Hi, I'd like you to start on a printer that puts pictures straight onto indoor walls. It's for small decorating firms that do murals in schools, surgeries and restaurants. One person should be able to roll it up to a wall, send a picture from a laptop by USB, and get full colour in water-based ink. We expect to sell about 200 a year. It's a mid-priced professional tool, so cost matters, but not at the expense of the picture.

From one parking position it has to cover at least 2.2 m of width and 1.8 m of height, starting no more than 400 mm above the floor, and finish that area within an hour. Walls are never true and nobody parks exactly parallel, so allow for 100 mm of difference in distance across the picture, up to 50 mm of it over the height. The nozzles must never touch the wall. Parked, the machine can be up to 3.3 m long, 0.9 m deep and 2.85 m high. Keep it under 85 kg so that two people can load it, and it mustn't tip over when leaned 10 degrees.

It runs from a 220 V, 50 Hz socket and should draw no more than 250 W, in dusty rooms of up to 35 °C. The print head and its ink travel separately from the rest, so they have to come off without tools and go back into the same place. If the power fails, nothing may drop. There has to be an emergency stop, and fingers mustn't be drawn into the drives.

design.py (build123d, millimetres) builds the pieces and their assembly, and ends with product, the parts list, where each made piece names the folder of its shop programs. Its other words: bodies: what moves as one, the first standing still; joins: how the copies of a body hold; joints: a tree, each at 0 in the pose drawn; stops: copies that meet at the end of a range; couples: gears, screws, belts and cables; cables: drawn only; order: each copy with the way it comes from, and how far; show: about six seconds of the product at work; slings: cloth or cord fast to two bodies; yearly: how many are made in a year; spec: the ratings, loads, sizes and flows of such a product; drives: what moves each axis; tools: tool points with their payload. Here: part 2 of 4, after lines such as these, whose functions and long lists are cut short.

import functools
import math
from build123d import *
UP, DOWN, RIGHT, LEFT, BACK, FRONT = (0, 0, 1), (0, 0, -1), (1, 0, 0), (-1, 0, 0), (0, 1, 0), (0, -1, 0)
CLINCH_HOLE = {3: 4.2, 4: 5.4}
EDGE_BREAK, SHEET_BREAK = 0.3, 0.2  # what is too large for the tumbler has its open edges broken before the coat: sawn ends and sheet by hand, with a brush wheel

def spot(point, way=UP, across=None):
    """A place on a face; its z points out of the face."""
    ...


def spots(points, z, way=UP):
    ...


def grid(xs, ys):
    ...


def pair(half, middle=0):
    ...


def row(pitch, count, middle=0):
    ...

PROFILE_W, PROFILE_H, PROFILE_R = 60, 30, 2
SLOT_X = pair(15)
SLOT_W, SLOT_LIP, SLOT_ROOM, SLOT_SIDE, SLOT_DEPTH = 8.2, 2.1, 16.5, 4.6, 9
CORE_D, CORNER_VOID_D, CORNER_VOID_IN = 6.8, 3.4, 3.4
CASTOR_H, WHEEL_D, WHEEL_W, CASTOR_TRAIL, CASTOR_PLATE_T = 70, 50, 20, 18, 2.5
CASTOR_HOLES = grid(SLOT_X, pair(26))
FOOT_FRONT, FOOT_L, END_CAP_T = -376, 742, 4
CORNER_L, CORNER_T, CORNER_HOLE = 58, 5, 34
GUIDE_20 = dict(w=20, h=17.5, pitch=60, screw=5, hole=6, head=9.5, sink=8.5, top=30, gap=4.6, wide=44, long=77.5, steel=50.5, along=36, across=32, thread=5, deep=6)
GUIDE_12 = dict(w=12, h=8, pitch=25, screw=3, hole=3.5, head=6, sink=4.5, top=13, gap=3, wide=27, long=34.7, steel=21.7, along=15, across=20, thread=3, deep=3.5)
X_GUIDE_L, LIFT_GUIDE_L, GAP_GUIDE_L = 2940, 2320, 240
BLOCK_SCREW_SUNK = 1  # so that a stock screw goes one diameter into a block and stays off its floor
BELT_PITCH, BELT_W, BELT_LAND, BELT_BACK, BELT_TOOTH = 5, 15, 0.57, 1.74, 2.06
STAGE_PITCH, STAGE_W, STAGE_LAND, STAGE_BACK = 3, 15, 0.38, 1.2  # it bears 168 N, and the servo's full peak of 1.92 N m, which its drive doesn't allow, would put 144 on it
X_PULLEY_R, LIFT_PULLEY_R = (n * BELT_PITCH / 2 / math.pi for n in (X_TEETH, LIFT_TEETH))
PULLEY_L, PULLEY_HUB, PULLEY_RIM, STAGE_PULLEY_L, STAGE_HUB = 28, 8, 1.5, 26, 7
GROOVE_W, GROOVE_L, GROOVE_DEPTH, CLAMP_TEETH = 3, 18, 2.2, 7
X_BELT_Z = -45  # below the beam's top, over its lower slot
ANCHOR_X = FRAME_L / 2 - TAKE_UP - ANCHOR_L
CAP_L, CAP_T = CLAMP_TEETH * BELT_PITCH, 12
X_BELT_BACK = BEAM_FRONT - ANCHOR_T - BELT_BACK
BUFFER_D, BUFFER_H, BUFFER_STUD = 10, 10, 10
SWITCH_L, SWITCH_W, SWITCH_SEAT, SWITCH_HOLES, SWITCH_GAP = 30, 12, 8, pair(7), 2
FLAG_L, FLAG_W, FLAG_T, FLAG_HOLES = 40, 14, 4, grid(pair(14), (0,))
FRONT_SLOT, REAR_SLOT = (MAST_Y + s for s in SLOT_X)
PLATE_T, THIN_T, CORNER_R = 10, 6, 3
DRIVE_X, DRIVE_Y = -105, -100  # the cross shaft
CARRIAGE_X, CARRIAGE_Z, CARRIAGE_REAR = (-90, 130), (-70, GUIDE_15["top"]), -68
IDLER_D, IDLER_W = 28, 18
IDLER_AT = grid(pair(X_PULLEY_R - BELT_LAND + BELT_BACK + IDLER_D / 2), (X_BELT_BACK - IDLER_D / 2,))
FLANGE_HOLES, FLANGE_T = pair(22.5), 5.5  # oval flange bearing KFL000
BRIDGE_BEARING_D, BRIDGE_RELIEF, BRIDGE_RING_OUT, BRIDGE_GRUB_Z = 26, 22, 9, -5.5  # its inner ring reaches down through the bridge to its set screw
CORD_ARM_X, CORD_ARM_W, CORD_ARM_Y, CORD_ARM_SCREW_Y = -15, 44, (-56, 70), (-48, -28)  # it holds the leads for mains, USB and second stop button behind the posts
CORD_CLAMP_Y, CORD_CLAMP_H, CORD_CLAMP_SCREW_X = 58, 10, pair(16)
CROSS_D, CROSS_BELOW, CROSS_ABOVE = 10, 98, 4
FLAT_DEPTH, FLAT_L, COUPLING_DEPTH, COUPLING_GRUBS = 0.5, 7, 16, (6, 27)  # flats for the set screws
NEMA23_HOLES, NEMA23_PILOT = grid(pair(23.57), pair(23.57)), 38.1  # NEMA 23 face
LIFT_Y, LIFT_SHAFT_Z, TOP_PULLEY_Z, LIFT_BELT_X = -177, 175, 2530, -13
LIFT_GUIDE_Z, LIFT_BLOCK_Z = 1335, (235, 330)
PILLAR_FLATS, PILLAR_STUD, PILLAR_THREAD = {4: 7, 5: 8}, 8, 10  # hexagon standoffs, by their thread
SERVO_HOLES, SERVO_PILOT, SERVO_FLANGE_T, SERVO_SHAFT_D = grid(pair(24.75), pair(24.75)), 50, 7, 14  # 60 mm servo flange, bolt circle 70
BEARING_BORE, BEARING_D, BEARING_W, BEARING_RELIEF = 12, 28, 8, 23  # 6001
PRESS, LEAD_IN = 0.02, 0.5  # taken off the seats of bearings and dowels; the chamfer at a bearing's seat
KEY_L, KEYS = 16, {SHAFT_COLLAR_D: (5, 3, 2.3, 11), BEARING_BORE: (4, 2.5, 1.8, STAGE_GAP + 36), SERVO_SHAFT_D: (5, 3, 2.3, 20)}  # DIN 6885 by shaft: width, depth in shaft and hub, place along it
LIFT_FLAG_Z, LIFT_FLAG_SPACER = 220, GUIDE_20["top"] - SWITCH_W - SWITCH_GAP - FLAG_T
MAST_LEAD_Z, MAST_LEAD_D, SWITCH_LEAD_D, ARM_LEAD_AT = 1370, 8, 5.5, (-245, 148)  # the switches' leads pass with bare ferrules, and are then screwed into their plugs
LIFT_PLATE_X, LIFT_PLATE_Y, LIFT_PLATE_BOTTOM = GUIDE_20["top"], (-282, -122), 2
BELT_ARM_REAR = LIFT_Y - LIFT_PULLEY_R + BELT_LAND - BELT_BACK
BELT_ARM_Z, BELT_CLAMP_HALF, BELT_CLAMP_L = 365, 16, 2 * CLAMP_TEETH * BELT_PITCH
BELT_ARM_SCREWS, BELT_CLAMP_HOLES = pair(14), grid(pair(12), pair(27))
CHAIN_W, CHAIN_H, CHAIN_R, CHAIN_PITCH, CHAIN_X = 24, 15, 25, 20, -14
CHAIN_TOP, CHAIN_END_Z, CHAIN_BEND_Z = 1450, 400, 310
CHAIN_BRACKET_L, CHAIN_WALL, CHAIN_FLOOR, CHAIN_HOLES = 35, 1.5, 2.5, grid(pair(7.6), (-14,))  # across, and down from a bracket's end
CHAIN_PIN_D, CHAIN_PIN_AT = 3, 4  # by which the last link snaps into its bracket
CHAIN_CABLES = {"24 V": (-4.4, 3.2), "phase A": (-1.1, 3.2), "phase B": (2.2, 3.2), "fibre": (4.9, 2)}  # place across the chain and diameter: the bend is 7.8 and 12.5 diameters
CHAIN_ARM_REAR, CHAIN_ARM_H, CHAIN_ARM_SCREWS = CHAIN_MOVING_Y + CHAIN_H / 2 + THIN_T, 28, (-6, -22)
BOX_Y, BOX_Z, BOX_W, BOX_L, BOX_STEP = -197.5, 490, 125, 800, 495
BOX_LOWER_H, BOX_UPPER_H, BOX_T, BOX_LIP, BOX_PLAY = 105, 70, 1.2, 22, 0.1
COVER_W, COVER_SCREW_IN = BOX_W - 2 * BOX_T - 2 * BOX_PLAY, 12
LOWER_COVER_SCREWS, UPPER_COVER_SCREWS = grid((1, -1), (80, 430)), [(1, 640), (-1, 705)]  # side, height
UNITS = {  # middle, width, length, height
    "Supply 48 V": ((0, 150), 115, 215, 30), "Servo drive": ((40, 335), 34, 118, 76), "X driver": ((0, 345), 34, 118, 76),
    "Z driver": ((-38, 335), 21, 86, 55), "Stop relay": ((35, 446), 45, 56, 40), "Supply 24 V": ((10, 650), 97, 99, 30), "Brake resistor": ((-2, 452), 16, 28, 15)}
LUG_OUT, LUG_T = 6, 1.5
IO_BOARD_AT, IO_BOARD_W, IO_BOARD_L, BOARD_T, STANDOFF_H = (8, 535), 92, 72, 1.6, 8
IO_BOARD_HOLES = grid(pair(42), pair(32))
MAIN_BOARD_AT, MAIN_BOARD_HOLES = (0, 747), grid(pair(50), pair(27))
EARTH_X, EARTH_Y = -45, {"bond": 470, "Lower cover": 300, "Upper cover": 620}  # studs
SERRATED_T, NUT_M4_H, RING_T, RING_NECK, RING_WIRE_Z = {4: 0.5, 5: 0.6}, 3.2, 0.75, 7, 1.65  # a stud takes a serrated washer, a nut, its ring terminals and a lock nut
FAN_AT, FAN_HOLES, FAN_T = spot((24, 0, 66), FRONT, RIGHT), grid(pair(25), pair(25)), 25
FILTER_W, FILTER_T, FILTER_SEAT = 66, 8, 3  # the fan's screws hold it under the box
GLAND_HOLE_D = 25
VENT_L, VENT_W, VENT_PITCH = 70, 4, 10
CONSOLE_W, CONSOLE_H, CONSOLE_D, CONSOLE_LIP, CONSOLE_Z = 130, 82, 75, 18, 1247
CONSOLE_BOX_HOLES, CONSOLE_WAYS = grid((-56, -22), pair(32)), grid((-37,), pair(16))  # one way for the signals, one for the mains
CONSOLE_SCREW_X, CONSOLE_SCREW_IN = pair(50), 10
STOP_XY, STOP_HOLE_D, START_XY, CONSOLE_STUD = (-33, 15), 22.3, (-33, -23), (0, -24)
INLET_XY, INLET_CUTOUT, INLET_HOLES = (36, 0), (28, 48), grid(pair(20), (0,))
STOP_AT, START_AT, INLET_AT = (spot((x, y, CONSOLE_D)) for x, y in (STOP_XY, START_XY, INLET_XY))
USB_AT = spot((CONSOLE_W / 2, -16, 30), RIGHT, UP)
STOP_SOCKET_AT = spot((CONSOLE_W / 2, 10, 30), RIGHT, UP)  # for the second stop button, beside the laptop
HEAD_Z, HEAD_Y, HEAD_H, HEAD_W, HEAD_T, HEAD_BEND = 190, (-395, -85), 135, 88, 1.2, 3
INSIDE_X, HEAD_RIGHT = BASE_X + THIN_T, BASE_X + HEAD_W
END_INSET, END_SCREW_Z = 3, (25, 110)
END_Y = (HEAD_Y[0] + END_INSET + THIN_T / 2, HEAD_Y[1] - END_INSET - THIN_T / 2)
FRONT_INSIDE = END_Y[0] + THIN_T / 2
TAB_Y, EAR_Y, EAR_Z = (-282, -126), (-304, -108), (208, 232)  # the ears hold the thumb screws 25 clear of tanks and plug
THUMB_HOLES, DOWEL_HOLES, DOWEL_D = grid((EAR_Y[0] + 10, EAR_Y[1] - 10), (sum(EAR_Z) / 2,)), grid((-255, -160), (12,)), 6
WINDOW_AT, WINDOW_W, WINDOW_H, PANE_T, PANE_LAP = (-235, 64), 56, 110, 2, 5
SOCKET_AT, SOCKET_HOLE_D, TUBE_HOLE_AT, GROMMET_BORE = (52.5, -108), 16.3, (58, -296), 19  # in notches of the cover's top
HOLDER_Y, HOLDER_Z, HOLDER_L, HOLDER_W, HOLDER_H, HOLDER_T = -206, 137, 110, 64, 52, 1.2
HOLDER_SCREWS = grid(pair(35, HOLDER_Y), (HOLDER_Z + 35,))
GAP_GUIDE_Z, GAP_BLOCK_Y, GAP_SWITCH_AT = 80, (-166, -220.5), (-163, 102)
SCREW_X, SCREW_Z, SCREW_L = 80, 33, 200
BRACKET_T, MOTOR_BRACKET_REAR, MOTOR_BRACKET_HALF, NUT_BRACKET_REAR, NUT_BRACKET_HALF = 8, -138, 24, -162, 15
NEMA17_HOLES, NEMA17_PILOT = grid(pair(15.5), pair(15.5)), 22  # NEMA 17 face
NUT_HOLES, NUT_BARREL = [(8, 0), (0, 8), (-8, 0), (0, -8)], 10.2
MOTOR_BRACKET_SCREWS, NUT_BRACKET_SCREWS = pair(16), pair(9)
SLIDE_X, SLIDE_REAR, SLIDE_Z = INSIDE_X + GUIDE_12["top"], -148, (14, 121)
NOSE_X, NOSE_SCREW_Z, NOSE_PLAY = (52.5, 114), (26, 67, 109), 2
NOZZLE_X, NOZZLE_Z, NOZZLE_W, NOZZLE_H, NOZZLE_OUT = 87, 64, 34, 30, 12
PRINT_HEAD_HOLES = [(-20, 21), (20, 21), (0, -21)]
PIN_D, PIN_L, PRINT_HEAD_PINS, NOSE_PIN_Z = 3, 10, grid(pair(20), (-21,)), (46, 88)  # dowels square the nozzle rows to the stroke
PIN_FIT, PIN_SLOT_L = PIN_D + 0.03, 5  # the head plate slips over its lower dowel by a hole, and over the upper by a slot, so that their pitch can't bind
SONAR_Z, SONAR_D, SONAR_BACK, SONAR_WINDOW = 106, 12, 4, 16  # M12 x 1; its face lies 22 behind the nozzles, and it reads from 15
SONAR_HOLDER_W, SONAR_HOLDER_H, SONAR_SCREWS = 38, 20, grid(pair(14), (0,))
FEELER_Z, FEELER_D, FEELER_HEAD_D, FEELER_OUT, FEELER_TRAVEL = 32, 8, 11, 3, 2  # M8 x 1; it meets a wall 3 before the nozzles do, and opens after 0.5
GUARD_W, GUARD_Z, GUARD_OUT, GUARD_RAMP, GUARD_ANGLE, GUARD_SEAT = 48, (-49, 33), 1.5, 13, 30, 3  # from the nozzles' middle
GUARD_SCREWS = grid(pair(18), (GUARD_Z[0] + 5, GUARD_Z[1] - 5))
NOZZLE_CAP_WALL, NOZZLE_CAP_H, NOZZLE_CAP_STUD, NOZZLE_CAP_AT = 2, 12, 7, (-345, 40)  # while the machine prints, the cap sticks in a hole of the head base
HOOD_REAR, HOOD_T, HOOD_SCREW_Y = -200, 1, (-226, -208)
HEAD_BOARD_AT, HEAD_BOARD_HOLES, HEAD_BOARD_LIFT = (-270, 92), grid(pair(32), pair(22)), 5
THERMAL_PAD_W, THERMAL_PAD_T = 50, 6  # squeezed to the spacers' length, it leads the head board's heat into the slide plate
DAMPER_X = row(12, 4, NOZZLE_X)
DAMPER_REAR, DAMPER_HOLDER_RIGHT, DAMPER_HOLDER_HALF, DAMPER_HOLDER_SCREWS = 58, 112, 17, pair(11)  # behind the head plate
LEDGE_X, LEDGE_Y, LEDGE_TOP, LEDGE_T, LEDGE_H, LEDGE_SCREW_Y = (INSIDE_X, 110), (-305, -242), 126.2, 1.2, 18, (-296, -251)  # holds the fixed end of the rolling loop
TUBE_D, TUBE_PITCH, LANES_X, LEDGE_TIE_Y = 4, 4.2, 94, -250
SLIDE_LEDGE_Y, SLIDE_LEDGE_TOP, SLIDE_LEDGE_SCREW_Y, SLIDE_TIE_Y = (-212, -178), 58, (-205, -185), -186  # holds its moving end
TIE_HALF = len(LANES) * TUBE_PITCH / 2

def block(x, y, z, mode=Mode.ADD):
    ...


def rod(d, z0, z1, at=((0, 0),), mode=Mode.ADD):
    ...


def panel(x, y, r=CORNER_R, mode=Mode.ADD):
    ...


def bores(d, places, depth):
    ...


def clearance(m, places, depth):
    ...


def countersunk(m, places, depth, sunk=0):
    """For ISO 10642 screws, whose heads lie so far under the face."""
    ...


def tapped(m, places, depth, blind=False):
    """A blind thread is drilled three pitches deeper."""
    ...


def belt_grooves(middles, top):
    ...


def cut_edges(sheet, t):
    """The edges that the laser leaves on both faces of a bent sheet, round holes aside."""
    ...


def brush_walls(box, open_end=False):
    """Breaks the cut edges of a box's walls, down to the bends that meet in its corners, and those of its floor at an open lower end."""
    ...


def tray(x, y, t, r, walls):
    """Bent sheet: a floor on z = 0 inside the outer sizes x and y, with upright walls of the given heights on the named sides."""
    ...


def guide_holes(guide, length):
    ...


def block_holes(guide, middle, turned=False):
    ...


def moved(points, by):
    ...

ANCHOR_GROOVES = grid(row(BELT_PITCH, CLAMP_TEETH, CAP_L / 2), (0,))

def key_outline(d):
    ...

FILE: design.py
def box_cover(y, screws, stud_y, walls):
    with BuildPart() as cover:
        add(tray(pair(COVER_W / 2), y, BOX_T, BOX_T, {LEFT: BOX_LIP, RIGHT: BOX_LIP, **walls}))
        bores(CLINCH_HOLE[4], [spot((-side * COVER_W / 2, at, COVER_SCREW_IN), (-side, 0, 0)) for side, at in screws], BOX_T)
        bores(4, spots([(-EARTH_X, stud_y)], BOX_T), BOX_T)
    return cover.part


def make_lower_cover(brushed=True):
    """Its top wall is the step of the box."""
    with BuildPart() as cover:
        add(box_cover((BOX_T + 0.3, BOX_STEP), LOWER_COVER_SCREWS, EARTH_Y["Lower cover"], {BACK: BOX_LOWER_H - BOX_UPPER_H}))
        if brushed:
            brush_walls(cover, open_end=True)
    return cover.part


def make_upper_cover(brushed=True):
    with BuildPart() as cover:
        add(box_cover((BOX_STEP + 0.3, BOX_L - BOX_T - 0.3), UPPER_COVER_SCREWS, EARTH_Y["Upper cover"], {}))
        with BuildSketch():  # the fan's air leaves here
            with Locations((0, BOX_L - 80)):
                with GridLocations(0, VENT_PITCH, 1, 10):
                    SlotOverall(VENT_L, VENT_W)
        extrude(amount=BOX_T, mode=Mode.SUBTRACT)
        if brushed:
            chamfer(cut_edges(cover, BOX_T), SHEET_BREAK)
    return cover.part


CONSOLE_SHELL, CONSOLE_BACK_HALF = spot((0, 0, CONSOLE_D), DOWN, RIGHT), CONSOLE_H / 2 - BOX_T - BOX_PLAY


def console_screws(half):
    return [spot((x, side * half, CONSOLE_SCREW_IN), (0, side, 0)) for x, side in grid(CONSOLE_SCREW_X, (1, -1))]


def make_console_back():
    with BuildPart() as back:
        add(tray(pair(CONSOLE_W / 2 - BOX_T - 0.3), pair(CONSOLE_BACK_HALF), BOX_T, BOX_T, {FRONT: CONSOLE_LIP, BACK: CONSOLE_LIP}))
        clearance(4, spots(CONSOLE_BOX_HOLES, BOX_T), BOX_T)
        bores(CLINCH_HOLE[4], console_screws(CONSOLE_BACK_HALF), BOX_T)
        with BuildSketch():  # room for the box's two grommets
            with Locations((CONSOLE_WAYS[0][0], 0)):
                SlotCenterToCenter(2 * CONSOLE_WAYS[1][1], GLAND_HOLE_D + 5, rotation=90)
        extrude(amount=BOX_T, mode=Mode.SUBTRACT)
    return back.part


def make_console():
    """Its floor is the panel, with stop button, start button and mains inlet."""
    local = CONSOLE_SHELL.inverse()
    with BuildPart() as console:
        add(tray(pair(CONSOLE_W / 2), pair(CONSOLE_H / 2), BOX_T, BOX_T, dict.fromkeys((LEFT, RIGHT, FRONT, BACK), CONSOLE_D - 0.3)))
        clearance(4, [local * s for s in console_screws(CONSOLE_H / 2)], BOX_T)
        bores(STOP_HOLE_D, [local * STOP_AT], BOX_T)
        bores(SOCKET_HOLE_D, [local * START_AT, local * USB_AT, local * STOP_SOCKET_AT], BOX_T)
        bores(4, [local * spot((*CONSOLE_STUD, CONSOLE_D))], BOX_T)
        bores(CLINCH_HOLE[3], [local * INLET_AT * s for s in spots(INLET_HOLES, 0)], BOX_T)
        with BuildSketch(Plane(local * INLET_AT)):
            RectangleRounded(*INLET_CUTOUT, 1)
        extrude(amount=-BOX_T, mode=Mode.SUBTRACT)
    return console.part


def make_interface_board():
    with BuildPart() as board:
        with BuildSketch():
            Rectangle(IO_BOARD_W, IO_BOARD_L)
        extrude(amount=BOARD_T)
        bores(3.2, spots(IO_BOARD_HOLES, BOARD_T), BOARD_T)
    return board.part


# ---------------------------------------------------------------- lift carriage (heights from the head box's bottom)
LIFT_BLOCK_SCREWS = spots([p for z in LIFT_BLOCK_Z for p in block_holes(GUIDE_20, (FRONT_SLOT, z - HEAD_Z), turned=True)], THIN_T)
LIFT_ARM_SCREWS = spots([(BELT_ARM_REAR - PLATE_T / 2, BELT_ARM_Z + s - HEAD_Z) for s in BELT_ARM_SCREWS], THIN_T)
LIFT_CHAIN_SCREWS = spots([(CHAIN_ARM_REAR - THIN_T / 2, CHAIN_END_Z + s - HEAD_Z) for s in CHAIN_ARM_SCREWS], THIN_T)
CLAMP_GROOVES = grid(row(BELT_PITCH, 2 * CLAMP_TEETH), (0,))
CLAMP_SCREWS = spots([(z, x) for x, z in BELT_CLAMP_HOLES], 0, DOWN)


def make_lift_plate():
    with BuildPart() as plate:
        with BuildSketch() as outline:
            panel(LIFT_PLATE_Y, (LIFT_PLATE_BOTTOM, EAR_Z[0]), 0)
            panel(EAR_Y, EAR_Z, 0)
            fillet(outline.vertices(), CORNER_R)
        extrude(amount=THIN_T)
        countersunk(5, LIFT_BLOCK_SCREWS, THIN_T, BLOCK_SCREW_SUNK)
        countersunk(5, LIFT_ARM_SCREWS, THIN_T)
        countersunk(3, LIFT_CHAIN_SCREWS, THIN_T)
        tapped(4, spots([(REAR_SLOT, LIFT_FLAG_Z + s - HEAD_Z) for s, _ in FLAG_HOLES], THIN_T), THIN_T)
        tapped(5, spots(THUMB_HOLES, THIN_T), THIN_T)
        bores(DOWEL_D - PRESS, spots(DOWEL_HOLES, THIN_T), THIN_T)
    return plate.part


def make_belt_arm():
    with BuildPart() as plate:
        with BuildSketch():
            panel((-BELT_CLAMP_HALF, LIFT_PLATE_X - LIFT_BELT_X), pair(BELT_CLAMP_L / 2), 2)
        extrude(amount=PLATE_T)
        tapped(4, spots(BELT_CLAMP_HOLES, PLATE_T), PLATE_T)
        tapped(5, [spot((LIFT_PLATE_X - LIFT_BELT_X, s, PLATE_T / 2), RIGHT) for s in BELT_ARM_SCREWS], 12, blind=True)
    return plate.part


def make_chain_arm():
    with BuildPart() as plate:
        with BuildSketch():
            panel((-CHAIN_W / 2, LIFT_PLATE_X - CHAIN_X), (-CHAIN_ARM_H, 0), 2)
        extrude(amount=THIN_T)
        clearance(3, spots(CHAIN_HOLES, THIN_T), THIN_T)
        tapped(3, [spot((LIFT_PLATE_X - CHAIN_X, s, THIN_T / 2), RIGHT) for s in CHAIN_ARM_SCREWS], 7.5, blind=True)
    return plate.part


def make_belt_clamp():
    """It holds both ends of the lift belt, by seven teeth each."""
    with BuildPart() as clamp:
        with BuildSketch():
            RectangleRounded(BELT_CLAMP_L + 2, 2 * BELT_CLAMP_HALF, CORNER_R)
        extrude(amount=THIN_T)
        extrude(belt_grooves(CLAMP_GROOVES, THIN_T), amount=-GROOVE_DEPTH, mode=Mode.SUBTRACT)
        clearance(4, CLAMP_SCREWS, THIN_T)
    return clamp.part


# ---------------------------------------------------------------- head box
GAP_GUIDE_Y = FRONT_INSIDE + GAP_GUIDE_L / 2
END_SCREWS = spots(grid(END_Y, END_SCREW_Z), 0, DOWN)
BASE_BRACKET_SCREWS = spots([(MOTOR_BRACKET_REAR - BRACKET_T / 2, SCREW_Z + s) for s in MOTOR_BRACKET_SCREWS], 0, DOWN)
SLIDE_BLOCK_SCREWS = spots([p for y in GAP_BLOCK_Y for p in block_holes(GUIDE_12, (y, GAP_GUIDE_Z))], THIN_T)
SLIDE_BRACKET_SCREWS = spots([(NUT_BRACKET_REAR - BRACKET_T / 2, SCREW_Z + s) for s in NUT_BRACKET_SCREWS], 0, DOWN)
NOSE_SCREWS = spots(grid((SLIDE_X + THIN_T / 2,), NOSE_SCREW_Z), THIN_T)
HEAD_COVER_SCREWS = spots(grid([-y for y in END_Y], END_SCREW_Z), 0, DOWN)
HOOD_W = NOSE_X[1] + HOOD_T - SLIDE_X + 2  # its legs reach 2 past the slide
HOOD_SCREWS = [spot((-y, z + way[1] * HOOD_T, NOSE_X[1] + HOOD_T - SLIDE_X - THIN_T / 2), way) for y in HOOD_SCREW_Y for z, way in zip(SLIDE_Z, (FRONT, BACK))]
LEDGE_SCREWS = [spot((INSIDE_X + LEDGE_T, -y, LEDGE_H - 7), RIGHT) for y in LEDGE_SCREW_Y]
SLIDE_LEDGE_SCREWS = [spot((SLIDE_X + THIN_T + LEDGE_T, -y, LEDGE_H - 7), RIGHT) for y in SLIDE_LEDGE_SCREW_Y]
SLIDE_HOLDER_SCREWS = spots([(FRONT_INSIDE + DAMPER_REAR + THIN_T / 2, NOZZLE_Z + s) for s in DAMPER_HOLDER_SCREWS], 0, DOWN)
SLIDE_PINS = [spot((FRONT_INSIDE, z, THIN_T / 2), LEFT) for z in NOSE_PIN_Z]
NOSE_PIN_HOLE, NOSE_PIN_SLOT = grid((SLIDE_X + THIN_T / 2,), NOSE_PIN_Z)
HEAD_PIN_HOLES = moved(PRINT_HEAD_PINS, (NOZZLE_X, NOZZLE_Z))
SONAR_HOLDER_SCREWS = spots(moved(SONAR_SCREWS, (NOZZLE_X, SONAR_Z)), THIN_T)
HOLDER_NUTS = [spot((-HOLDER_W / 2 + HOLDER_T, y - HOLDER_Y, z - HOLDER_Z), RIGHT) for y, z in HOLDER_SCREWS]


def make_head_base():
    with BuildPart() as base:
        with BuildSketch() as outline:
            panel(HEAD_Y, (0, HEAD_H), 0)
            panel(TAB_Y, (HEAD_H, EAR_Z[0]), 0)
            panel(EAR_Y, EAR_Z, 0)
            fillet(outline.vertices(), 2)
            with Locations(DOWEL_HOLES[1]):  # a slot, so that the dowels' pitch can't bind
                SlotOverall(DOWEL_D + 3, DOWEL_D + 0.3, mode=Mode.SUBTRACT)
        extrude(amount=THIN_T)
        countersunk(3, END_SCREWS + spots(HOLDER_SCREWS, 0, DOWN), THIN_T)
        countersunk(4, BASE_BRACKET_SCREWS, THIN_T)
        clearance(5, spots(THUMB_HOLES, THIN_T), THIN_T)
        bores(DOWEL_D + 0.1, spots(DOWEL_HOLES[:1], THIN_T), THIN_T)
        bores(NOZZLE_CAP_STUD, spots([NOZZLE_CAP_AT], THIN_T), THIN_T)
        tapped(3, spots([(-s.position.Y, LEDGE_TOP - s.position.Z) for s in LEDGE_SCREWS], THIN_T), THIN_T)
        tapped(3, spots([(GAP_GUIDE_Y + s, GAP_GUIDE_Z) for s in guide_holes(GUIDE_12, GAP_GUIDE_L)], THIN_T), THIN_T)
        tapped(4, spots([(GAP_SWITCH_AT[0] + s, GAP_SWITCH_AT[1]) for s in SWITCH_HOLES], THIN_T), THIN_T)
    return base.part


def end_plate(with_opening):
    right = HEAD_RIGHT - HEAD_T
    with BuildPart() as plate:
        with BuildSketch() as outline:
            panel((INSIDE_X, right), (HEAD_T + 0.1, HEAD_H - HEAD_T - 0.1), 0)
            fillet(outline.vertices().group_by(Axis.X)[-1], HEAD_BEND + 0.5)
            if with_opening:
                panel((NOSE_X[0] - 1, NOSE_X[1] + NOSE_PLAY + 0.5), (SLIDE_Z[0] - NOSE_PLAY, SLIDE_Z[1] + NOSE_PLAY), 2, Mode.SUBTRACT)
        extrude(amount=THIN_T)
        tapped(3, [spot((INSIDE_X, z, THIN_T / 2), LEFT) for z in END_SCREW_Z], 5.5, blind=True)
        tapped(3, [spot((right, z, THIN_T / 2), RIGHT) for z in END_SCREW_Z], 6.5, blind=True)
    return plate.part


def make_front_plate():
    return end_plate(True)


def make_rear_plate():
    return end_plate(False)


def make_head_cover(brushed=True):
    legs = HEAD_RIGHT - INSIDE_X
    with BuildPart() as cover:
        add(tray((-HEAD_Y[1], -HEAD_Y[0]), (0, HEAD_H), HEAD_T, HEAD_BEND, {FRONT: legs, BACK: legs}))
        with BuildSketch():
            with Locations((-WINDOW_AT[0], WINDOW_AT[1])):
                SlotOverall(WINDOW_H, WINDOW_W, rotation=90)
        extrude(amount=HEAD_T, mode=Mode.SUBTRACT)
        clearance(3, HEAD_COVER_SCREWS, HEAD_T)
        for d, (x, y) in ((SOCKET_HOLE_D, SOCKET_AT), (GLAND_HOLE_D, TUBE_HOLE_AT)):  # open notches: the cover comes off without the leads and tubes
            bores(d, [spot((-y, HEAD_H, HEAD_RIGHT - x), BACK)], HEAD_T)
            block(pair(d / 2, -y), (HEAD_H - HEAD_T, HEAD_H), (HEAD_RIGHT - x, legs), Mode.SUBTRACT)
        if brushed:
            chamfer(cut_edges(cover, HEAD_T), SHEET_BREAK)
    return cover.part


def make_window():
    with BuildPart() as pane:
        with BuildSketch():
            SlotOverall(WINDOW_H + 2 * PANE_LAP - 1, WINDOW_W + 2 * PANE_LAP - 1, rotation=90)
        extrude(amount=PANE_T)
    return pane.part


def make_ink_holder():
    with BuildPart() as holder:
        add(tray(pair(HOLDER_W / 2), pair(HOLDER_L / 2), HOLDER_T, HOLDER_T, dict.fromkeys((LEFT, RIGHT, FRONT, BACK), HOLDER_H)))
        bores(CLINCH_HOLE[3], HOLDER_NUTS, HOLDER_T)
    return holder.part


def tied_ledge(left, y, tie_y, screws):
    with BuildPart() as shelf:
        add(tray((left, LEDGE_X[1]), (-y[1], -y[0]), LEDGE_T, LEDGE_T, {LEFT: LEDGE_H}))
        clearance(3, screws + spots(grid(pair(TIE_HALF + 0.5, LANES_X), (-tie_y,)), LEDGE_T), LEDGE_T)
    return shelf.part


def make_tube_ledge():
    return tied_ledge(LEDGE_X[0], LEDGE_Y, LEDGE_TIE_Y, LEDGE_SCREWS)


def make_slide_ledge():
    return tied_ledge(SLIDE_X + THIN_T, SLIDE_LEDGE_Y, SLIDE_TIE_Y, SLIDE_LEDGE_SCREWS)


def make_damper_holder():
    """It backs the dampers onto the head's inlets and carries their nipples."""
    with BuildPart() as holder:
        with BuildSketch():
            panel((SLIDE_X + THIN_T, DAMPER_HOLDER_RIGHT), pair(DAMPER_HOLDER_HALF), 2)
        extrude(amount=THIN_T)
        bores(TUBE_D + 0.5, spots(grid(DAMPER_X, (0,)), THIN_T), THIN_T)
        tapped(3, [spot((SLIDE_X + THIN_T, s, THIN_T / 2), LEFT) for s in DAMPER_HOLDER_SCREWS], 7.5, blind=True)
    return holder.part


def make_gap_motor_bracket():
    with BuildPart() as bracket:
        with BuildSketch():
            panel((INSIDE_X - SCREW_X, MOTOR_BRACKET_HALF), pair(MOTOR_BRACKET_HALF), 2)
            Circle(NEMA17_PILOT / 2 + 0.15, mode=Mode.SUBTRACT)
        extrude(amount=BRACKET_T)
        clearance(3, spots(NEMA17_HOLES, BRACKET_T), BRACKET_T)
        tapped(4, [spot((INSIDE_X - SCREW_X, s, BRACKET_T / 2), LEFT) for s in MOTOR_BRACKET_SCREWS], 12, blind=True)
    return bracket.part


def make_slide_plate():
    with BuildPart() as slide:
        with BuildSketch():
            panel((FRONT_INSIDE, SLIDE_REAR), SLIDE_Z, 2)
        extrude(amount=THIN_T)
        countersunk(3, SLIDE_BLOCK_SCREWS, THIN_T, BLOCK_SCREW_SUNK)
        countersunk(3, SLIDE_BRACKET_SCREWS + SLIDE_HOLDER_SCREWS, THIN_T)
        tapped(3, spots(moved(HEAD_BOARD_HOLES, HEAD_BOARD_AT) + [(-s.position.Y, SLIDE_LEDGE_TOP - s.position.Z) for s in SLIDE_LEDGE_SCREWS], THIN_T), THIN_T)
        bores(PIN_D - PRESS, SLIDE_PINS, PIN_L / 2 + 1)
        tapped(3, [spot((FRONT_INSIDE, z, THIN_T / 2), LEFT) for z in NOSE_SCREW_Z], 8, blind=True)
        tapped(3, [spot((y, z, THIN_T / 2), way) for y in HOOD_SCREW_Y for z, way in zip(SLIDE_Z, (FRONT, BACK))], 7, blind=True)
    return slide.part


def make_nut_bracket():
    """The nut has 0.2 of play all round, and is screwed tight where the screw puts it with the slide drawn in."""
    root = SLIDE_X + THIN_T - SCREW_X
    with BuildPart() as bracket:
        with BuildSketch():
            panel((root, NUT_BRACKET_HALF), pair(NUT_BRACKET_HALF), 2)
        extrude(amount=BRACKET_T)
        bores(NUT_BARREL + 0.4, [spot((0, 0, BRACKET_T))], BRACKET_T)
        clearance(3, spots(NUT_HOLES, BRACKET_T), BRACKET_T)
        tapped(3, [spot((root, s, BRACKET_T / 2), LEFT) for s in NUT_BRACKET_SCREWS], 7.5, blind=True)
    return bracket.part


def make_head_plate():
    with BuildPart() as plate:
        with BuildSketch():
            panel(NOSE_X, SLIDE_Z, 2)
            with Locations((NOZZLE_X, NOZZLE_Z)):
                RectangleRounded(NOZZLE_W + 1, NOZZLE_H + 1, 2, mode=Mode.SUBTRACT)
            with Locations((NOZZLE_X, SONAR_Z)):
                Circle(SONAR_WINDOW / 2, mode=Mode.SUBTRACT)
            with Locations(NOSE_PIN_SLOT):
                SlotOverall(PIN_SLOT_L, PIN_FIT, rotation=90, mode=Mode.SUBTRACT)
        extrude(amount=THIN_T)
        clearance(3, NOSE_SCREWS, THIN_T)
        countersunk(3, SONAR_HOLDER_SCREWS, THIN_T)
        bores(FEELER_D + 0.2, spots([(NOZZLE_X, FEELER_Z)], THIN_T), THIN_T)
        bores(PIN_D - PRESS, spots(HEAD_PIN_HOLES, THIN_T), THIN_T)
        bores(PIN_FIT, spots([NOSE_PIN_HOLE], THIN_T), THIN_T)
        tapped(3, spots(moved(PRINT_HEAD_HOLES + GUARD_SCREWS, (NOZZLE_X, NOZZLE_Z)), THIN_T), THIN_T)
    return plate.part


def make_sonar_holder():
    with BuildPart() as holder:
        with BuildSketch():
            RectangleRounded(SONAR_HOLDER_W, SONAR_HOLDER_H, CORNER_R)
        extrude(amount=PLATE_T)
        tapped(SONAR_D, [spot((0, 0, PLATE_T))], PLATE_T)
        tapped(3, spots(SONAR_SCREWS, PLATE_T), PLATE_T)
    return holder.part


def make_hood():
    with BuildPart() as hood:
        add(tray((-HOOD_REAR, -FRONT_INSIDE), (SLIDE_Z[0] - HOOD_T, SLIDE_Z[1] + HOOD_T), HOOD_T, HOOD_T, {FRONT: HOOD_W, BACK: HOOD_W}))
        clearance(3, HOOD_SCREWS, HOOD_T)
    return hood.part

def make_wall_guard():
    """A rim all round the nozzles and 1.5 before them, with a ramp for each stroke. The nozzle cap fits inside it."""
    (low, high), top = GUARD_Z, NOZZLE_OUT + GUARD_OUT
    toe = top - GUARD_RAMP * math.tan(math.radians(GUARD_ANGLE))
    with BuildPart() as guard:
        with BuildSketch(Plane.YZ):
            Polygon((low, 0), (high, 0), (high, toe), (high - GUARD_RAMP, top), (low + GUARD_RAMP, top), (low, toe), align=None)
        extrude(amount=GUARD_W / 2, both=True)
        with BuildSketch():
            RectangleRounded(NOZZLE_W + 2 * NOZZLE_CAP_WALL + 1, NOZZLE_H + 2 * NOZZLE_CAP_WALL + 1, 4)
        extrude(amount=top, mode=Mode.SUBTRACT)
        bores(FEELER_HEAD_D + 1, [spot((0, FEELER_Z - NOZZLE_Z, top))], top)
        clearance(3, spots(GUARD_SCREWS, GUARD_SEAT), GUARD_SEAT)
        bores(6.5, spots(GUARD_SCREWS, top), top - GUARD_SEAT)
    return guard.part


# ---------------------------------------------------------------- bought parts
def hexagon(across_flats, z0, z1):
    with BuildPart(mode=Mode.PRIVATE) as prism:
        with BuildSketch(Plane.XY.offset(z0)):
            RegularPolygon(across_flats / 2, 6, major_radius=False)
        extrude(amount=z1 - z0)
    return prism.part


def make_cap_screw(d, length):
    head, key = {3: (5.5, 2.5), 4: (7, 3), 5: (8.5, 4), 6: (10, 5), 8: (13, 6)}[d]
    with BuildPart() as screw:
        rod(d, -length, 0)
        rod(head, 0, d)
        add(hexagon(key, 0.45 * d, d), mode=Mode.SUBTRACT)
    return screw.part


def make_button_screw(d, length):
    head, key = {3: (5.7, 2), 4: (7.6, 2.5), 5: (9.5, 3), 6: (10.5, 4), 8: (14, 5)}[d]
    with BuildPart() as screw:
        with BuildSketch(Plane.XZ):
            with BuildLine():
                Polyline((0.35 * d, 0.55 * d), (0, 0.55 * d), (0, -length), (d / 2, -length), (d / 2, 0), (head / 2, 0), (head / 2, 0.08 * d))
                RadiusArc((head / 2, 0.08 * d), (0.35 * d, 0.55 * d), -head * 0.6)
            make_face()
        revolve(axis=Axis.Z)
        add(hexagon(key, 0.2 * d, d), mode=Mode.SUBTRACT)
    return screw.part


def make_countersunk_screw(d, length):
    with BuildPart() as screw:
        rod(d, -length, 0)
        Cone(d / 2, 1.12 * d, 0.62 * d, align=(Align.CENTER, Align.CENTER, Align.MAX))
        add(hexagon({3: 2, 4: 2.5, 5: 3, 6: 4}[d], -0.4 * d, 0), mode=Mode.SUBTRACT)
    return screw.part


def make_set_screw(d, length):
    with BuildPart() as screw:
        rod(d, -length, 0)
        add(hexagon(d / 2, -0.4 * length, 0), mode=Mode.SUBTRACT)
    return screw.part


def make_thumb_screw():
    with BuildPart() as screw:
        rod(5, -12, 0)
        rod(10, 0, 7.5)
        rod(20, 7.5, 11.5)
        chamfer(screw.edges().group_by(Axis.Z)[-1], 0.5)
    return screw.part


def make_ring(bore, outside, high):
    with BuildPart() as ring:
        rod(outside, 0, high)
        rod(bore, 0, high, mode=Mode.SUBTRACT)
    return ring.part


def make_bridge_ring():
    with BuildPart() as ring:
        rod(15.1, -BRIDGE_RING_OUT, BEARING_W)
        rod(18, -BRIDGE_RING_OUT, -1)
        rod(CROSS_D, -BRIDGE_RING_OUT, BEARING_W, mode=Mode.SUBTRACT)
        tapped(4, [spot((9, 0, BRIDGE_GRUB_Z), RIGHT)], 9)
    return ring.part


def make_nut(d, across_flats, high):
    with BuildPart() as nut:
        add(hexagon(across_flats, 0, high))
        rod(d, 0, high, mode=Mode.SUBTRACT)
    return nut.part


def make_lock_nut(d):
    across_flats, high, overall = {4: (7, 3.2, 5), 5: (8, 4.7, 6.2), 8: (13, 6.8, 9.2)}[d]
    with BuildPart() as nut:
        add(make_nut(d, across_flats, high))
        with Locations((0, 0, (high + overall) / 2)):  # the collar round its nylon ring
            Cone(0.47 * across_flats, 0.4 * across_flats, overall - high)
        rod(d, 0, overall, mode=Mode.SUBTRACT)
    return nut.part


def make_pillar(d, length):
    with BuildPart() as pillar:
        add(hexagon(PILLAR_FLATS[d], 0, length))
        rod(d, -PILLAR_STUD, 0)
        tapped(d, [spot((0, 0, length))], PILLAR_THREAD)
    return pillar.part


def make_key(wide):
    with BuildPart() as key:
        with BuildSketch():
            SlotOverall(KEY_L, wide)
        extrude(amount=wide)
    return key.part


def make_ring_terminal():
    with BuildPart() as terminal:
        rod(8, 0, RING_T)
        block((0, RING_NECK), pair(1.4), (0, RING_T))
        with BuildSketch(Plane(spot((RING_NECK, 0, RING_WIRE_Z), RIGHT))):  # barrel and sleeve
            Circle(2.15)
            Circle(1.25, mode=Mode.SUBTRACT)
        extrude(amount=10)
        rod(4.3, 0, RING_T, mode=Mode.SUBTRACT)
    return terminal.part


def make_pin(d, length):
    with BuildPart() as pin:
        rod(d, 0, length)
        chamfer(pin.edges().filter_by(GeomType.CIRCLE), 0.1 * d)
    return pin.part


def make_clinch_nut(d):
    body, high = {3: (6.3, 1.5), 4: (7.9, 2)}[d]
    with BuildPart() as nut:
        rod(CLINCH_HOLE[d], -0.9, 0)
        rod(body, 0, high)
        rod(d, -1, high, mode=Mode.SUBTRACT)
    return nut.part


def make_slot_nut(d):
    with BuildPart() as nut:
        with BuildSketch(Plane.YZ):
            Polygon((-8, 0), (-8, -2.4), (-6.2, -4.2), (6.2, -4.2), (8, -2.4), (8, 0), (3.9, 0), (3.9, 1.6), (-3.9, 1.6), (-3.9, 0), align=None)
        extrude(amount=3.9, both=True)
        rod(d, -5, 2, mode=Mode.SUBTRACT)
    return nut.part


def make_end_cap():
    with BuildPart() as cap:
        with BuildSketch():
            RectangleRounded(PROFILE_W, PROFILE_H, PROFILE_R)
        extrude(amount=END_CAP_T)
        chamfer(cap.edges().group_by(Axis.Z)[-1], 1)
        rod(CORE_D + 0.08, -8, 0, grid(SLOT_X, (0,)))
    return cap.part


CORNER_SCREWS = [spot((x, CORNER_HOLE, CORNER_T)) for x in SLOT_X], [spot((x, CORNER_T, CORNER_HOLE), BACK) for x in SLOT_X]


def make_corner_bracket():
    with BuildPart() as bracket:
        with BuildSketch(Plane.YZ):
            Polygon((0, 0), (CORNER_L, 0), (CORNER_L, CORNER_T), (CORNER_T, CORNER_L), (0, CORNER_L), align=None)
        extrude(amount=CORNER_L / 2, both=True)
        block(pair(CORNER_L / 2 - 3), (CORNER_T, CORNER_L), (CORNER_T, CORNER_L), Mode.SUBTRACT)
        clearance(6, sum(CORNER_SCREWS, []), CORNER_T)
    return bracket.part


AXLE = spot((-CASTOR_TRAIL, 0, WHEEL_D / 2 - CASTOR_H), BACK)
RACE_Z, FORK_Z = -CASTOR_PLATE_T - 4, -CASTOR_PLATE_T - 9


def make_castor_plate():
    with BuildPart() as plate:
        with BuildSketch():
            RectangleRounded(48, 66, 5)
        extrude(amount=-CASTOR_PLATE_T)
        rod(38, RACE_Z, -CASTOR_PLATE_T)
        rod(8, FORK_Z - 2.1, RACE_Z)  # king pin
        rod(13, FORK_Z - 4, FORK_Z - 2.1)
        clearance(6, spots(CASTOR_HOLES, 0), CASTOR_PLATE_T)
    return plate.part


def make_castor_fork():
    axle = AXLE.position
    with BuildPart() as fork:
        with BuildSketch(Plane.XZ):
            Polygon((-32, FORK_Z), (-32, FORK_Z - 10), (axle.X - 7, axle.Z - 6), (axle.X + 6, axle.Z - 6), (19, FORK_Z - 8), (19, FORK_Z), align=None)
        extrude(amount=WHEEL_W / 2 + 4, both=True)
        block(pair(WHEEL_D), pair(WHEEL_W / 2 + 2), (-CASTOR_H, FORK_Z - 2), Mode.SUBTRACT)
        rod(41, FORK_Z, RACE_Z - 0.05)
        block((-29, -24), pair(WHEEL_W), (FORK_Z - 5, FORK_Z - 2), Mode.SUBTRACT)  # for the pedal's lugs
        rod(8.2, FORK_Z - 2, RACE_Z, mode=Mode.SUBTRACT)
        with Locations(AXLE):
            Cylinder(3, WHEEL_W + 8)
            with Locations((0, 0, WHEEL_W / 2 + 5.5), (0, 0, -WHEEL_W / 2 - 5.5)):
                Cylinder(5, 3)
    return fork.part


def make_castor_wheel():
    with BuildPart() as wheel:
        rod(WHEEL_D, -WHEEL_W / 2, WHEEL_W / 2)
        fillet(wheel.edges().filter_by(GeomType.CIRCLE), 5)
        bores(32, [spot((0, 0, WHEEL_W / 2)), spot((0, 0, -WHEEL_W / 2), DOWN)], 3)
        rod(14, -WHEEL_W / 2 - 1.8, WHEEL_W / 2 + 1.8)
        rod(6.1, -WHEEL_W, WHEEL_W, mode=Mode.SUBTRACT)
    return wheel.part


def make_castor_pedal():
    with BuildPart() as pedal:
        with BuildSketch(Plane.XZ):
            Polygon((-22, FORK_Z - 2), (-34, FORK_Z - 2), (-48, -4), (-68, -1), (-68, -4), (-49, -7), (-35, FORK_Z - 5), (-22, FORK_Z - 5), align=None)
        extrude(amount=WHEEL_W / 2 + 2, both=True)
        block((-29, -24), pair(WHEEL_W / 2 + 4), (FORK_Z - 5, FORK_Z - 2))
    return pedal.part


def guide_bar(guide, length, play):
    w, waist, h = guide["w"] / 2 + play, 0.365 * guide["w"] + play, guide["h"]
    flank = [(w, 0), (w, 0.45 * h), (waist, 0.58 * h), (waist, 0.68 * h), (w, 0.8 * h), (w, h + play)]
    with BuildPart(mode=Mode.PRIVATE) as bar:
        with BuildSketch(Plane.YZ):
            Polygon(*flank, *[(-y, z) for y, z in flank[::-1]], align=None)
        extrude(amount=length / 2, both=True)
    return bar.part


def make_guide_rail(guide, length):
    holes = spots(grid(guide_holes(guide, length), (0,)), guide["h"])
    with BuildPart() as rail:
        add(guide_bar(guide, length, 0))
        bores(guide["hole"], holes, guide["h"])
        bores(guide["head"], holes, guide["sink"])
    return rail.part


def make_guide_block(guide):
    with BuildPart() as runner:
        block(pair(guide["steel"] / 2), pair(guide["wide"] / 2), (guide["gap"], guide["top"]))
        block(pair(guide["long"] / 2), pair(guide["wide"] / 2 - 0.5), (guide["gap"], guide["top"] - 1))  # end caps and seals
        add(guide_bar(guide, guide["long"], 0.05), mode=Mode.SUBTRACT)
        tapped(guide["thread"], spots(block_holes(guide, (0, 0)), guide["top"]), guide["deep"])
    return runner.part


def make_buffer():
    with BuildPart() as buffer:
        rod(BUFFER_D, 0, BUFFER_H)
        fillet(buffer.edges().group_by(Axis.Z)[-1], 1.5)
        rod(4, -BUFFER_STUD, 0)
    return buffer.part


SWITCH_SCREWS = spots(grid(SWITCH_HOLES, (0,)), SWITCH_SEAT)


def make_limit_switch():
    with BuildPart() as switch:
        block(pair(SWITCH_L / 2), pair(SWITCH_W / 2), (0, SWITCH_W))
        clearance(4, SWITCH_SCREWS, SWITCH_SEAT)
        bores(7.5, spots(grid(SWITCH_HOLES, (0,)), SWITCH_W), SWITCH_W - SWITCH_SEAT)
    return switch.part


def make_x_belt():
    # Its teeth are drawn only where the anchors hold them
    with BuildPart() as belt:
        with BuildSketch():
            panel(pair(ANCHOR_X + CAP_L), (-BELT_BACK, 0), 0)
            with Locations(*[(side * (ANCHOR_X + x), 0) for side in (-1, 1) for x, _ in ANCHOR_GROOVES]):
                Polygon((-1.45, 0), (1.45, 0), (1, BELT_TOOTH), (-1, BELT_TOOTH), align=None)
        extrude(amount=BELT_W / 2, both=True)
    return belt.part


def make_belt_bight():
    land, (idler_x, idler_y) = X_PULLEY_R - BELT_LAND, IDLER_AT[1]
    with BuildPart() as bight:
        with BuildSketch():
            with Locations((0, DRIVE_Y)):
                Circle(land + BELT_BACK)
            panel(pair(land + BELT_BACK), (DRIVE_Y, idler_y), 0)
            with Locations(*IDLER_AT):
                Circle(IDLER_D / 2 + BELT_BACK)
                Circle(IDLER_D / 2, mode=Mode.SUBTRACT)
            with Locations((0, DRIVE_Y)):
                Circle(land, mode=Mode.SUBTRACT)
            panel(pair(land), (DRIVE_Y, idler_y), 0, Mode.SUBTRACT)
            for side in (-1, 1):
                panel(sorted((side * (land + BELT_BACK), side * 2 * idler_x)), (DRIVE_Y, idler_y), 0, Mode.SUBTRACT)
            panel(pair(idler_x), (2 * DRIVE_Y, X_BELT_BACK - 0.5), 0, Mode.INTERSECT)
        extrude(amount=(PULLEY_L - PULLEY_HUB) / 2 - PULLEY_RIM - 0.2, both=True)
    return bight.part


def make_belt_loop(r1, r2, centres, back, width):
    # The band that carries the teeth
    lean = math.asin((r1 - r2) / centres)
    with BuildPart() as belt:
        with BuildSketch():
            for grow, mode in ((back, Mode.ADD), (0, Mode.SUBTRACT)):
                a, b = [(x + (r + grow) * math.sin(lean), (r + grow) * math.cos(lean)) for x, r in ((0, r1), (centres, r2))]
                with BuildLine():
                    Line(a, b)
                    ThreePointArc(b, (centres + r2 + grow, 0), (b[0], -b[1]))
                    Line((b[0], -b[1]), (a[0], -a[1]))
                    ThreePointArc((a[0], -a[1]), (-r1 - grow, 0), a)
                make_face(mode=mode)
        extrude(amount=width / 2, both=True)
    return belt.part


def make_pulley(teeth, pitch, bore, hub_d=0, m=0):
    land, length, hub, rim = (BELT_LAND, PULLEY_L, PULLEY_HUB, PULLEY_RIM) if pitch == BELT_PITCH else (STAGE_LAND, STAGE_PULLEY_L, STAGE_HUB, 1)
    r = teeth * pitch / 2 / math.pi - land
    with BuildPart() as pulley:
        with BuildSketch(Plane.XY.offset(hub + rim)):
            Circle(r)
            with PolarLocations(r - 0.12 * pitch, teeth):
                Circle(0.3 * pitch, mode=Mode.SUBTRACT)
        extrude(amount=length - hub - 2 * rim)
        rod(2 * r + pitch, hub, hub + rim)
        rod(2 * r + pitch, length - rim, length)
        if hub_d:
            rod(hub_d, 0, hub)
            tapped(m, [spot((x * hub_d / 2, y * hub_d / 2, hub / 2), (x, y, 0)) for x, y, _ in (RIGHT, FRONT)], hub_d / 2)
        if bore in KEYS:
            block((0, bore / 2 + KEYS[bore][2]), pair(KEYS[bore][0] / 2 + 0.01), (0, length), Mode.SUBTRACT)
        rod(bore, 0, length, mode=Mode.SUBTRACT)
    return pulley.part


def make_top_idler_sleeve():
    with BuildPart() as sleeve:
        rod(14, PULLEY_HUB - 3, PULLEY_L + 3)
        rod(18, PULLEY_HUB - 3, PULLEY_HUB - 0.2)
        rod(18, PULLEY_L + 0.2, PULLEY_L + 3)
        rod(8.1, 0, PULLEY_L + 3, mode=Mode.SUBTRACT)
    return sleeve.part


IDLER_LIFT = X_BELT_Z - CARRIAGE_Z[0] - IDLER_W / 2


def make_idler_stud():
    top = IDLER_LIFT + IDLER_W + 3
    with BuildPart() as stud:
        rod(6, -9, 0)
        rod(13, 0, IDLER_LIFT - 0.1)
        rod(8, 0, top)
        rod(13, top - 2.9, top)
        add(hexagon(4, top - 4, top), mode=Mode.SUBTRACT)
    return stud.part


def make_flange_housing():
    with BuildPart() as housing:
        with BuildSketch():
            Circle(18)
            SlotCenterToCenter(FLANGE_HOLES[1] * 2, 15)
        extrude(amount=FLANGE_T)
        rod(34, 0, 11.5)
        rod(15.1, 0, 11.5, mode=Mode.SUBTRACT)
        rod(20.1, 2.9, 9.1, mode=Mode.SUBTRACT)
        clearance(5, spots(grid(FLANGE_HOLES, (0,)), FLANGE_T), FLANGE_T)
    return housing.part


def make_flange_ring():
    with BuildPart() as ring:
        rod(15, 1, 12)
        rod(20, 3, 9)
        rod(19, 11.7, 17.7)
        rod(CROSS_D, 0, 18, mode=Mode.SUBTRACT)
        tapped(4, [spot((9.5, 0, 14.7), RIGHT)], 9.5)
    return ring.part


def make_coupling():
    with BuildPart() as coupling:
        rod(25, 0, 34)
        rod(CROSS_D, 0, COUPLING_DEPTH, mode=Mode.SUBTRACT)
        rod(12, 17.5, 34, mode=Mode.SUBTRACT)
        tapped(4, [spot((12.5, 0, z), RIGHT) for z in COUPLING_GRUBS], 12.5)
    return coupling.part


def motor_body(side, z0, z1, corner):
    with BuildPart(mode=Mode.PRIVATE) as body:
        block(pair(side / 2), pair(side / 2), (z0, z1))
        chamfer(body.edges().filter_by(Axis.Z), corner)
    return body.part


def make_x_motor():
    with BuildPart() as motor:
        add(motor_body(57, -14, 0, 2))
        rod(56, -38, -14)  # planetary gearbox
        add(motor_body(57, -48, -38, 2))
        add(motor_body(56, -104, -48, 8))
        rod(NEMA23_PILOT, 0, 2)
        rod(12.1, -20, 2, mode=Mode.SUBTRACT)
        rod(18.1, -20.1, -9.9, mode=Mode.SUBTRACT)
        tapped(5, spots(NEMA23_HOLES, 0), 10)
    return motor.part


def make_motor_shaft(d, length, flat=True):
    with BuildPart() as shaft:
        rod(d, -10, length)
        chamfer(shaft.edges().group_by(Axis.Z)[-1], 0.5)
        if d == SERVO_SHAFT_D:
            extrude(key_outline(d), amount=KEYS[d][1], mode=Mode.SUBTRACT)
        elif flat:
            block((d / 2 - FLAT_DEPTH, d), pair(d), (8, length), Mode.SUBTRACT)
        rod(d + 6, -20, -10)  # its bearing
    return shaft.part


def make_lift_motor():
    with BuildPart() as motor:
        add(motor_body(60, -SERVO_FLANGE_T, 0, 2))
        add(motor_body(60, -78, -SERVO_FLANGE_T, 17))  # stator and brake
        add(motor_body(56, -100, -78, 15))  # encoder
        rod(SERVO_PILOT - 0.03, 0, 3)
        block(pair(9), (30, 38), (-60, -40))  # power and brake socket
        block(pair(8), (28, 36), (-96, -82))  # encoder socket
        rod(14.1, -20, 3, mode=Mode.SUBTRACT)
        rod(20.1, -20.1, -9.9, mode=Mode.SUBTRACT)
        clearance(5, spots(SERVO_HOLES, 0), SERVO_FLANGE_T)
    return motor.part


def make_gap_motor():
    with BuildPart() as motor:
        add(motor_body(42.3, -40, 0, 4.5))
        rod(NEMA17_PILOT, 0, 2)
        rod(8.1, -20, 2, mode=Mode.SUBTRACT)
        rod(14.1, -20.1, -9.9, mode=Mode.SUBTRACT)
        tapped(3, spots(NEMA17_HOLES, 0), 4.5)
    return motor.part


def make_lead_nut():
    with BuildPart() as nut:
        rod(NUT_BARREL, -5, 10)
        rod(22, -3.5, 0)
        rod(8, -5, 10, mode=Mode.SUBTRACT)
        tapped(3, spots(NUT_HOLES, 0), 3.5)
    return nut.part


def make_cable_chain():
    """Its origin is the middle of its bend; x is the frame's y, and y is upright."""
    legs = [(side * CHAIN_R, end - CHAIN_BRACKET_L - CHAIN_BEND_Z) for side, end in ((1, CHAIN_TOP), (-1, CHAIN_END_Z))]
    with BuildPart() as chain:
        for wall, mode in ((0, Mode.ADD), (CHAIN_WALL, Mode.SUBTRACT)):
            with BuildSketch():
                Circle(CHAIN_R + CHAIN_H / 2 - wall)
                Circle(CHAIN_R - CHAIN_H / 2 + wall, mode=Mode.SUBTRACT)
                panel(pair(2 * CHAIN_R), (0, 2 * CHAIN_R), 0, Mode.SUBTRACT)
                for x, leg in legs:
                    panel(pair(CHAIN_H / 2 - wall, x), (0, leg), 0)
            extrude(amount=CHAIN_W / 2 - wall, both=True, mode=mode)
        with BuildSketch():  # gaps between the links' cross bars
            with Locations(*[(x, y) for x, leg in legs for y in range(CHAIN_PITCH // 2, leg - CHAIN_PITCH // 2, CHAIN_PITCH)]):
                Rectangle(CHAIN_H + 2, CHAIN_PITCH / 2)
            with PolarLocations(CHAIN_R, 4, 202.5, 180):
                Rectangle(CHAIN_H + 2, CHAIN_PITCH / 3)
        extrude(amount=CHAIN_W / 2 - 3, both=True, mode=Mode.SUBTRACT)
        for (x, leg), side in grid(legs, (1, -1)):  # the last links' tongues and pins
            tongue, inside = (side * (CHAIN_W / 2 - k * CHAIN_WALL - 0.1) for k in (1, 2))
            block(pair(4.5, x), (leg - 3, leg), (side * CHAIN_W / 2, inside))
            block(pair(4.5, x), (leg, leg + CHAIN_PIN_AT + 3), (tongue, inside))
            rod(CHAIN_PIN_D, tongue, tongue + side * 0.7, [(x, leg + CHAIN_PIN_AT)])
    return chain.part


def make_chain_bracket():
    """Its floor is toward x, and its side walls keep the nuts from turning."""
    with BuildPart() as bracket:
        block(pair(CHAIN_H / 2), (-CHAIN_BRACKET_L, 0), pair(CHAIN_W / 2))
        block((-CHAIN_H / 2, CHAIN_H / 2 - CHAIN_FLOOR), (-CHAIN_BRACKET_L, -5), pair(CHAIN_W / 2 - CHAIN_WALL), Mode.SUBTRACT)
        for across, d in CHAIN_CABLES.values():  # the clamp at its end grips the cables
            bores(d, [spot((0, 0, across), BACK)], 5)
        clearance(3, [spot((CHAIN_H / 2, y, z), RIGHT) for z, y in CHAIN_HOLES], CHAIN_FLOOR)
        bores(CHAIN_PIN_D + 0.1, spots([(0, CHAIN_PIN_AT - CHAIN_BRACKET_L)], CHAIN_W / 2), CHAIN_W)
    return bracket.part


def make_unit(name):
    _, wide, length, high = UNITS[name]
    with BuildPart() as unit:
        block(pair(wide / 2), pair(length / 2), (0, high - 10))
        block(pair(wide / 2), (-length / 2 + 14, length / 2), (high - 10, high))
        block(pair(wide / 2 - 2), (-length / 2 + 2, -length / 2 + 12), (high - 10, high - 2))
        block(pair(8), pair(length / 2 + 2 * LUG_OUT - 1), (0, LUG_T))
        clearance(4, spots(grid((0,), pair(length / 2 + LUG_OUT)), LUG_T), LUG_T)
    return unit.part


def make_main_board():
    with BuildPart() as board:
        block(pair(56), pair(32), (0, BOARD_T))
        clearance(3, spots(MAIN_BOARD_HOLES, BOARD_T), BOARD_T)
        block(pair(11), pair(11), (BOARD_T, 4))  # programmable logic
        block((-52, -43), pair(7), (BOARD_T, 11))  # header for the USB socket's lead
        block((-40, -24), (18, 32), (BOARD_T, 11))  # fibre transceiver
        block((-38, 38), (-31, -23), (BOARD_T, 11))  # plugs
        rod(8, BOARD_T, 13, grid((24, 36), (14,)))
    return board.part


def make_head_board():
    with BuildPart() as board:
        block(pair(37), pair(27), (0, BOARD_T))
        clearance(3, spots(HEAD_BOARD_HOLES, BOARD_T), BOARD_T)
        block(pair(9), pair(9), (BOARD_T, 3.5))
        block((-36, -30), pair(16), (BOARD_T, 6))  # flat cable socket
        block((24, 37), pair(16), (BOARD_T, 10))  # power and fibre sockets
        block(pair(16), (14, 24), (BOARD_T, 12))  # heat sink of the firing stage
    return board.part


def make_thermal_pad():
    with BuildPart() as pad:
        block(pair(THERMAL_PAD_W / 2), pair(THERMAL_PAD_W / 2), (0, THERMAL_PAD_T))
    return pad.part


def make_fan():
    with BuildPart() as fan:
        with BuildSketch():
            RectangleRounded(60, 60, 4)
            Circle(28.5, mode=Mode.SUBTRACT)
            Circle(15.5)
            with PolarLocations(21.5, 7):
                Rectangle(16, 3, rotation=15)
        extrude(amount=FAN_T)
        bores(4.3, spots(FAN_HOLES, FAN_T), FAN_T)
    return fan.part


def make_fan_filter():
    """Frame and mat in one; its origin is on the box's outside."""
    with BuildPart() as guard:
        with BuildSketch():
            RectangleRounded(FILTER_W, FILTER_W, 4)
        extrude(amount=FILTER_T)
        clearance(4, spots(FAN_HOLES, FILTER_SEAT), FILTER_SEAT)
        bores(9, spots(FAN_HOLES, FILTER_T), FILTER_T - FILTER_SEAT)
        with BuildSketch(Plane.XY.offset(FILTER_T)):  # the mat lies behind these bars
            with Locations(*grid((0,), row(7, 7))):
                SlotOverall(38, VENT_W)
        extrude(amount=-2, mode=Mode.SUBTRACT)
    return guard.part


def make_mains_inlet():
    with BuildPart() as inlet:
        with BuildSketch():
            RectangleRounded(48, 58, 6)
        extrude(amount=3)
        with BuildSketch():
            RectangleRounded(INLET_CUTOUT[0] - 0.6, INLET_CUTOUT[1] - 0.6, 1.5)
        extrude(amount=-28)
        block(pair(12), (-21, -4), (-13, 3), Mode.SUBTRACT)  # IEC C14
        block(pair(9), (9, 21), (3, 6))  # rocker
        clearance(3, spots(INLET_HOLES, 3), 3)
    return inlet.part


def make_stop_button():
    with BuildPart() as button:
        rod(40, 16, 28)
        fillet(button.edges().group_by(Axis.Z)[-1], 6)
        rod(29, 0, 8)
        rod(22, -BOX_T - 6, 16)
    return button.part


def make_stop_contacts():
    with BuildPart() as contacts:
        block(pair(15), pair(15), (-BOX_T - 42, -BOX_T))
        rod(22, -BOX_T - 7, 0, mode=Mode.SUBTRACT)
    return contacts.part


def make_start_button():
    with BuildPart() as button:
        rod(19, 0, 2)
        chamfer(button.edges().group_by(Axis.Z)[-1], 0.8)
        rod(13, 2, 3.5)
        rod(16, -12, 0)
        rod(14, -24, -12)
    return button.part


def make_usb_socket():
    with BuildPart() as socket:
        rod(19, 0, 2)
        rod(16, -12, 0)
        block(pair(4.2), pair(3.9), (-7, 2), Mode.SUBTRACT)  # USB B
    return socket.part


def make_stop_socket():
    with BuildPart() as socket:
        rod(19, 0, 2)
        rod(16, -12, 0)
        rod(11, -7, 2, mode=Mode.SUBTRACT)
        rod(1, -7, -1, grid(pair(2), pair(2)))  # pins
    return socket.part


def make_cord_clamp():
    """A bridge that presses the three leads onto the arm."""
    with BuildPart() as clamp:
        with BuildSketch(Plane.XZ):
            panel(pair(CORD_ARM_W / 2 - 1), (0, CORD_CLAMP_H), 0)
            for x, d in ((-7, 7), (1, 4.5), (8, 4.5)):
                with Locations((x, 0)):
                    SlotOverall(2 * d - 1.2, d, rotation=90, mode=Mode.SUBTRACT)
        extrude(amount=6, both=True)
        clearance(4, spots(grid(CORD_CLAMP_SCREW_X, (0,)), CORD_CLAMP_H), CORD_CLAMP_H)
    return clamp.part


def make_gland(holes):
    with BuildPart() as gland:
        rod(GLAND_HOLE_D, -BOX_T, 0)
        rod(GLAND_HOLE_D + 4, 0, 1.5)
        rod(GLAND_HOLE_D + 2, -BOX_T - 1.5, -BOX_T)
        for x, y, d in holes:
            rod(d, -5, 5, [(x, y)], Mode.SUBTRACT)
    return gland.part


def make_cable_tie():
    """Drawn closed round the ledge and the five lanes on it; its origin is on the ledge's top."""
    with BuildPart() as tie:
        block(pair(TIE_HALF + 1), pair(1.25), (-LEDGE_T - 1, TUBE_D + 1))
        block(pair(TIE_HALF), pair(1.25), (-LEDGE_T, TUBE_D), Mode.SUBTRACT)
        block((TIE_HALF, TIE_HALF + 4.5), pair(2.25), (0, TUBE_D + 0.5))
    return tie.part


def make_lead_bush():
    with BuildPart() as bush:
        rod(MAST_LEAD_D + 0.08, SLOT_DEPTH - PROFILE_H, -SLOT_DEPTH)
        rod(5.5, -PROFILE_H, 0, mode=Mode.SUBTRACT)
    return bush.part


def make_head_socket():
    with BuildPart() as socket:
        rod(16, -12, 0)
        rod(19, 0, 2)
        rod(18, 2, 26)
        rod(13, 26, 34)
    return socket.part


def make_print_head():
    """Its origin lies on the head plate's rear face; the nozzles look along z."""
    face = THIN_T + NOZZLE_OUT
    with BuildPart() as head:
        with BuildSketch():
            RectangleRounded(48, 50, 3)
        extrude(amount=-4)
        with BuildSketch():
            RectangleRounded(NOZZLE_W, NOZZLE_H, 2)
        extrude(amount=face)
        block(pair(23), pair(15), (-20, -4))
        rod(3, -27, -20, grid([x - NOZZLE_X for x in DAMPER_X], pair(8)))  # ink inlets
        for y in row(3, 8):  # eight rows of 180 nozzles
            block(pair(12.7), pair(0.3, y), (face - 0.2, face), Mode.SUBTRACT)
        clearance(3, spots(PRINT_HEAD_HOLES, 0), 4)
        bores(PIN_FIT, spots(PRINT_HEAD_PINS, 0), 4)  # datum holes
    return head.part


def make_damper():
    with BuildPart() as damper:
        with BuildSketch(Plane.YZ):
            panel(pair(16), (-DAMPER_REAR, -21), 4)
        extrude(amount=5.5, both=True)
        bores(3, spots(grid((0,), pair(8)), -21), 7)
        rod(3.4, -DAMPER_REAR - 6, -DAMPER_REAR)
    return damper.part
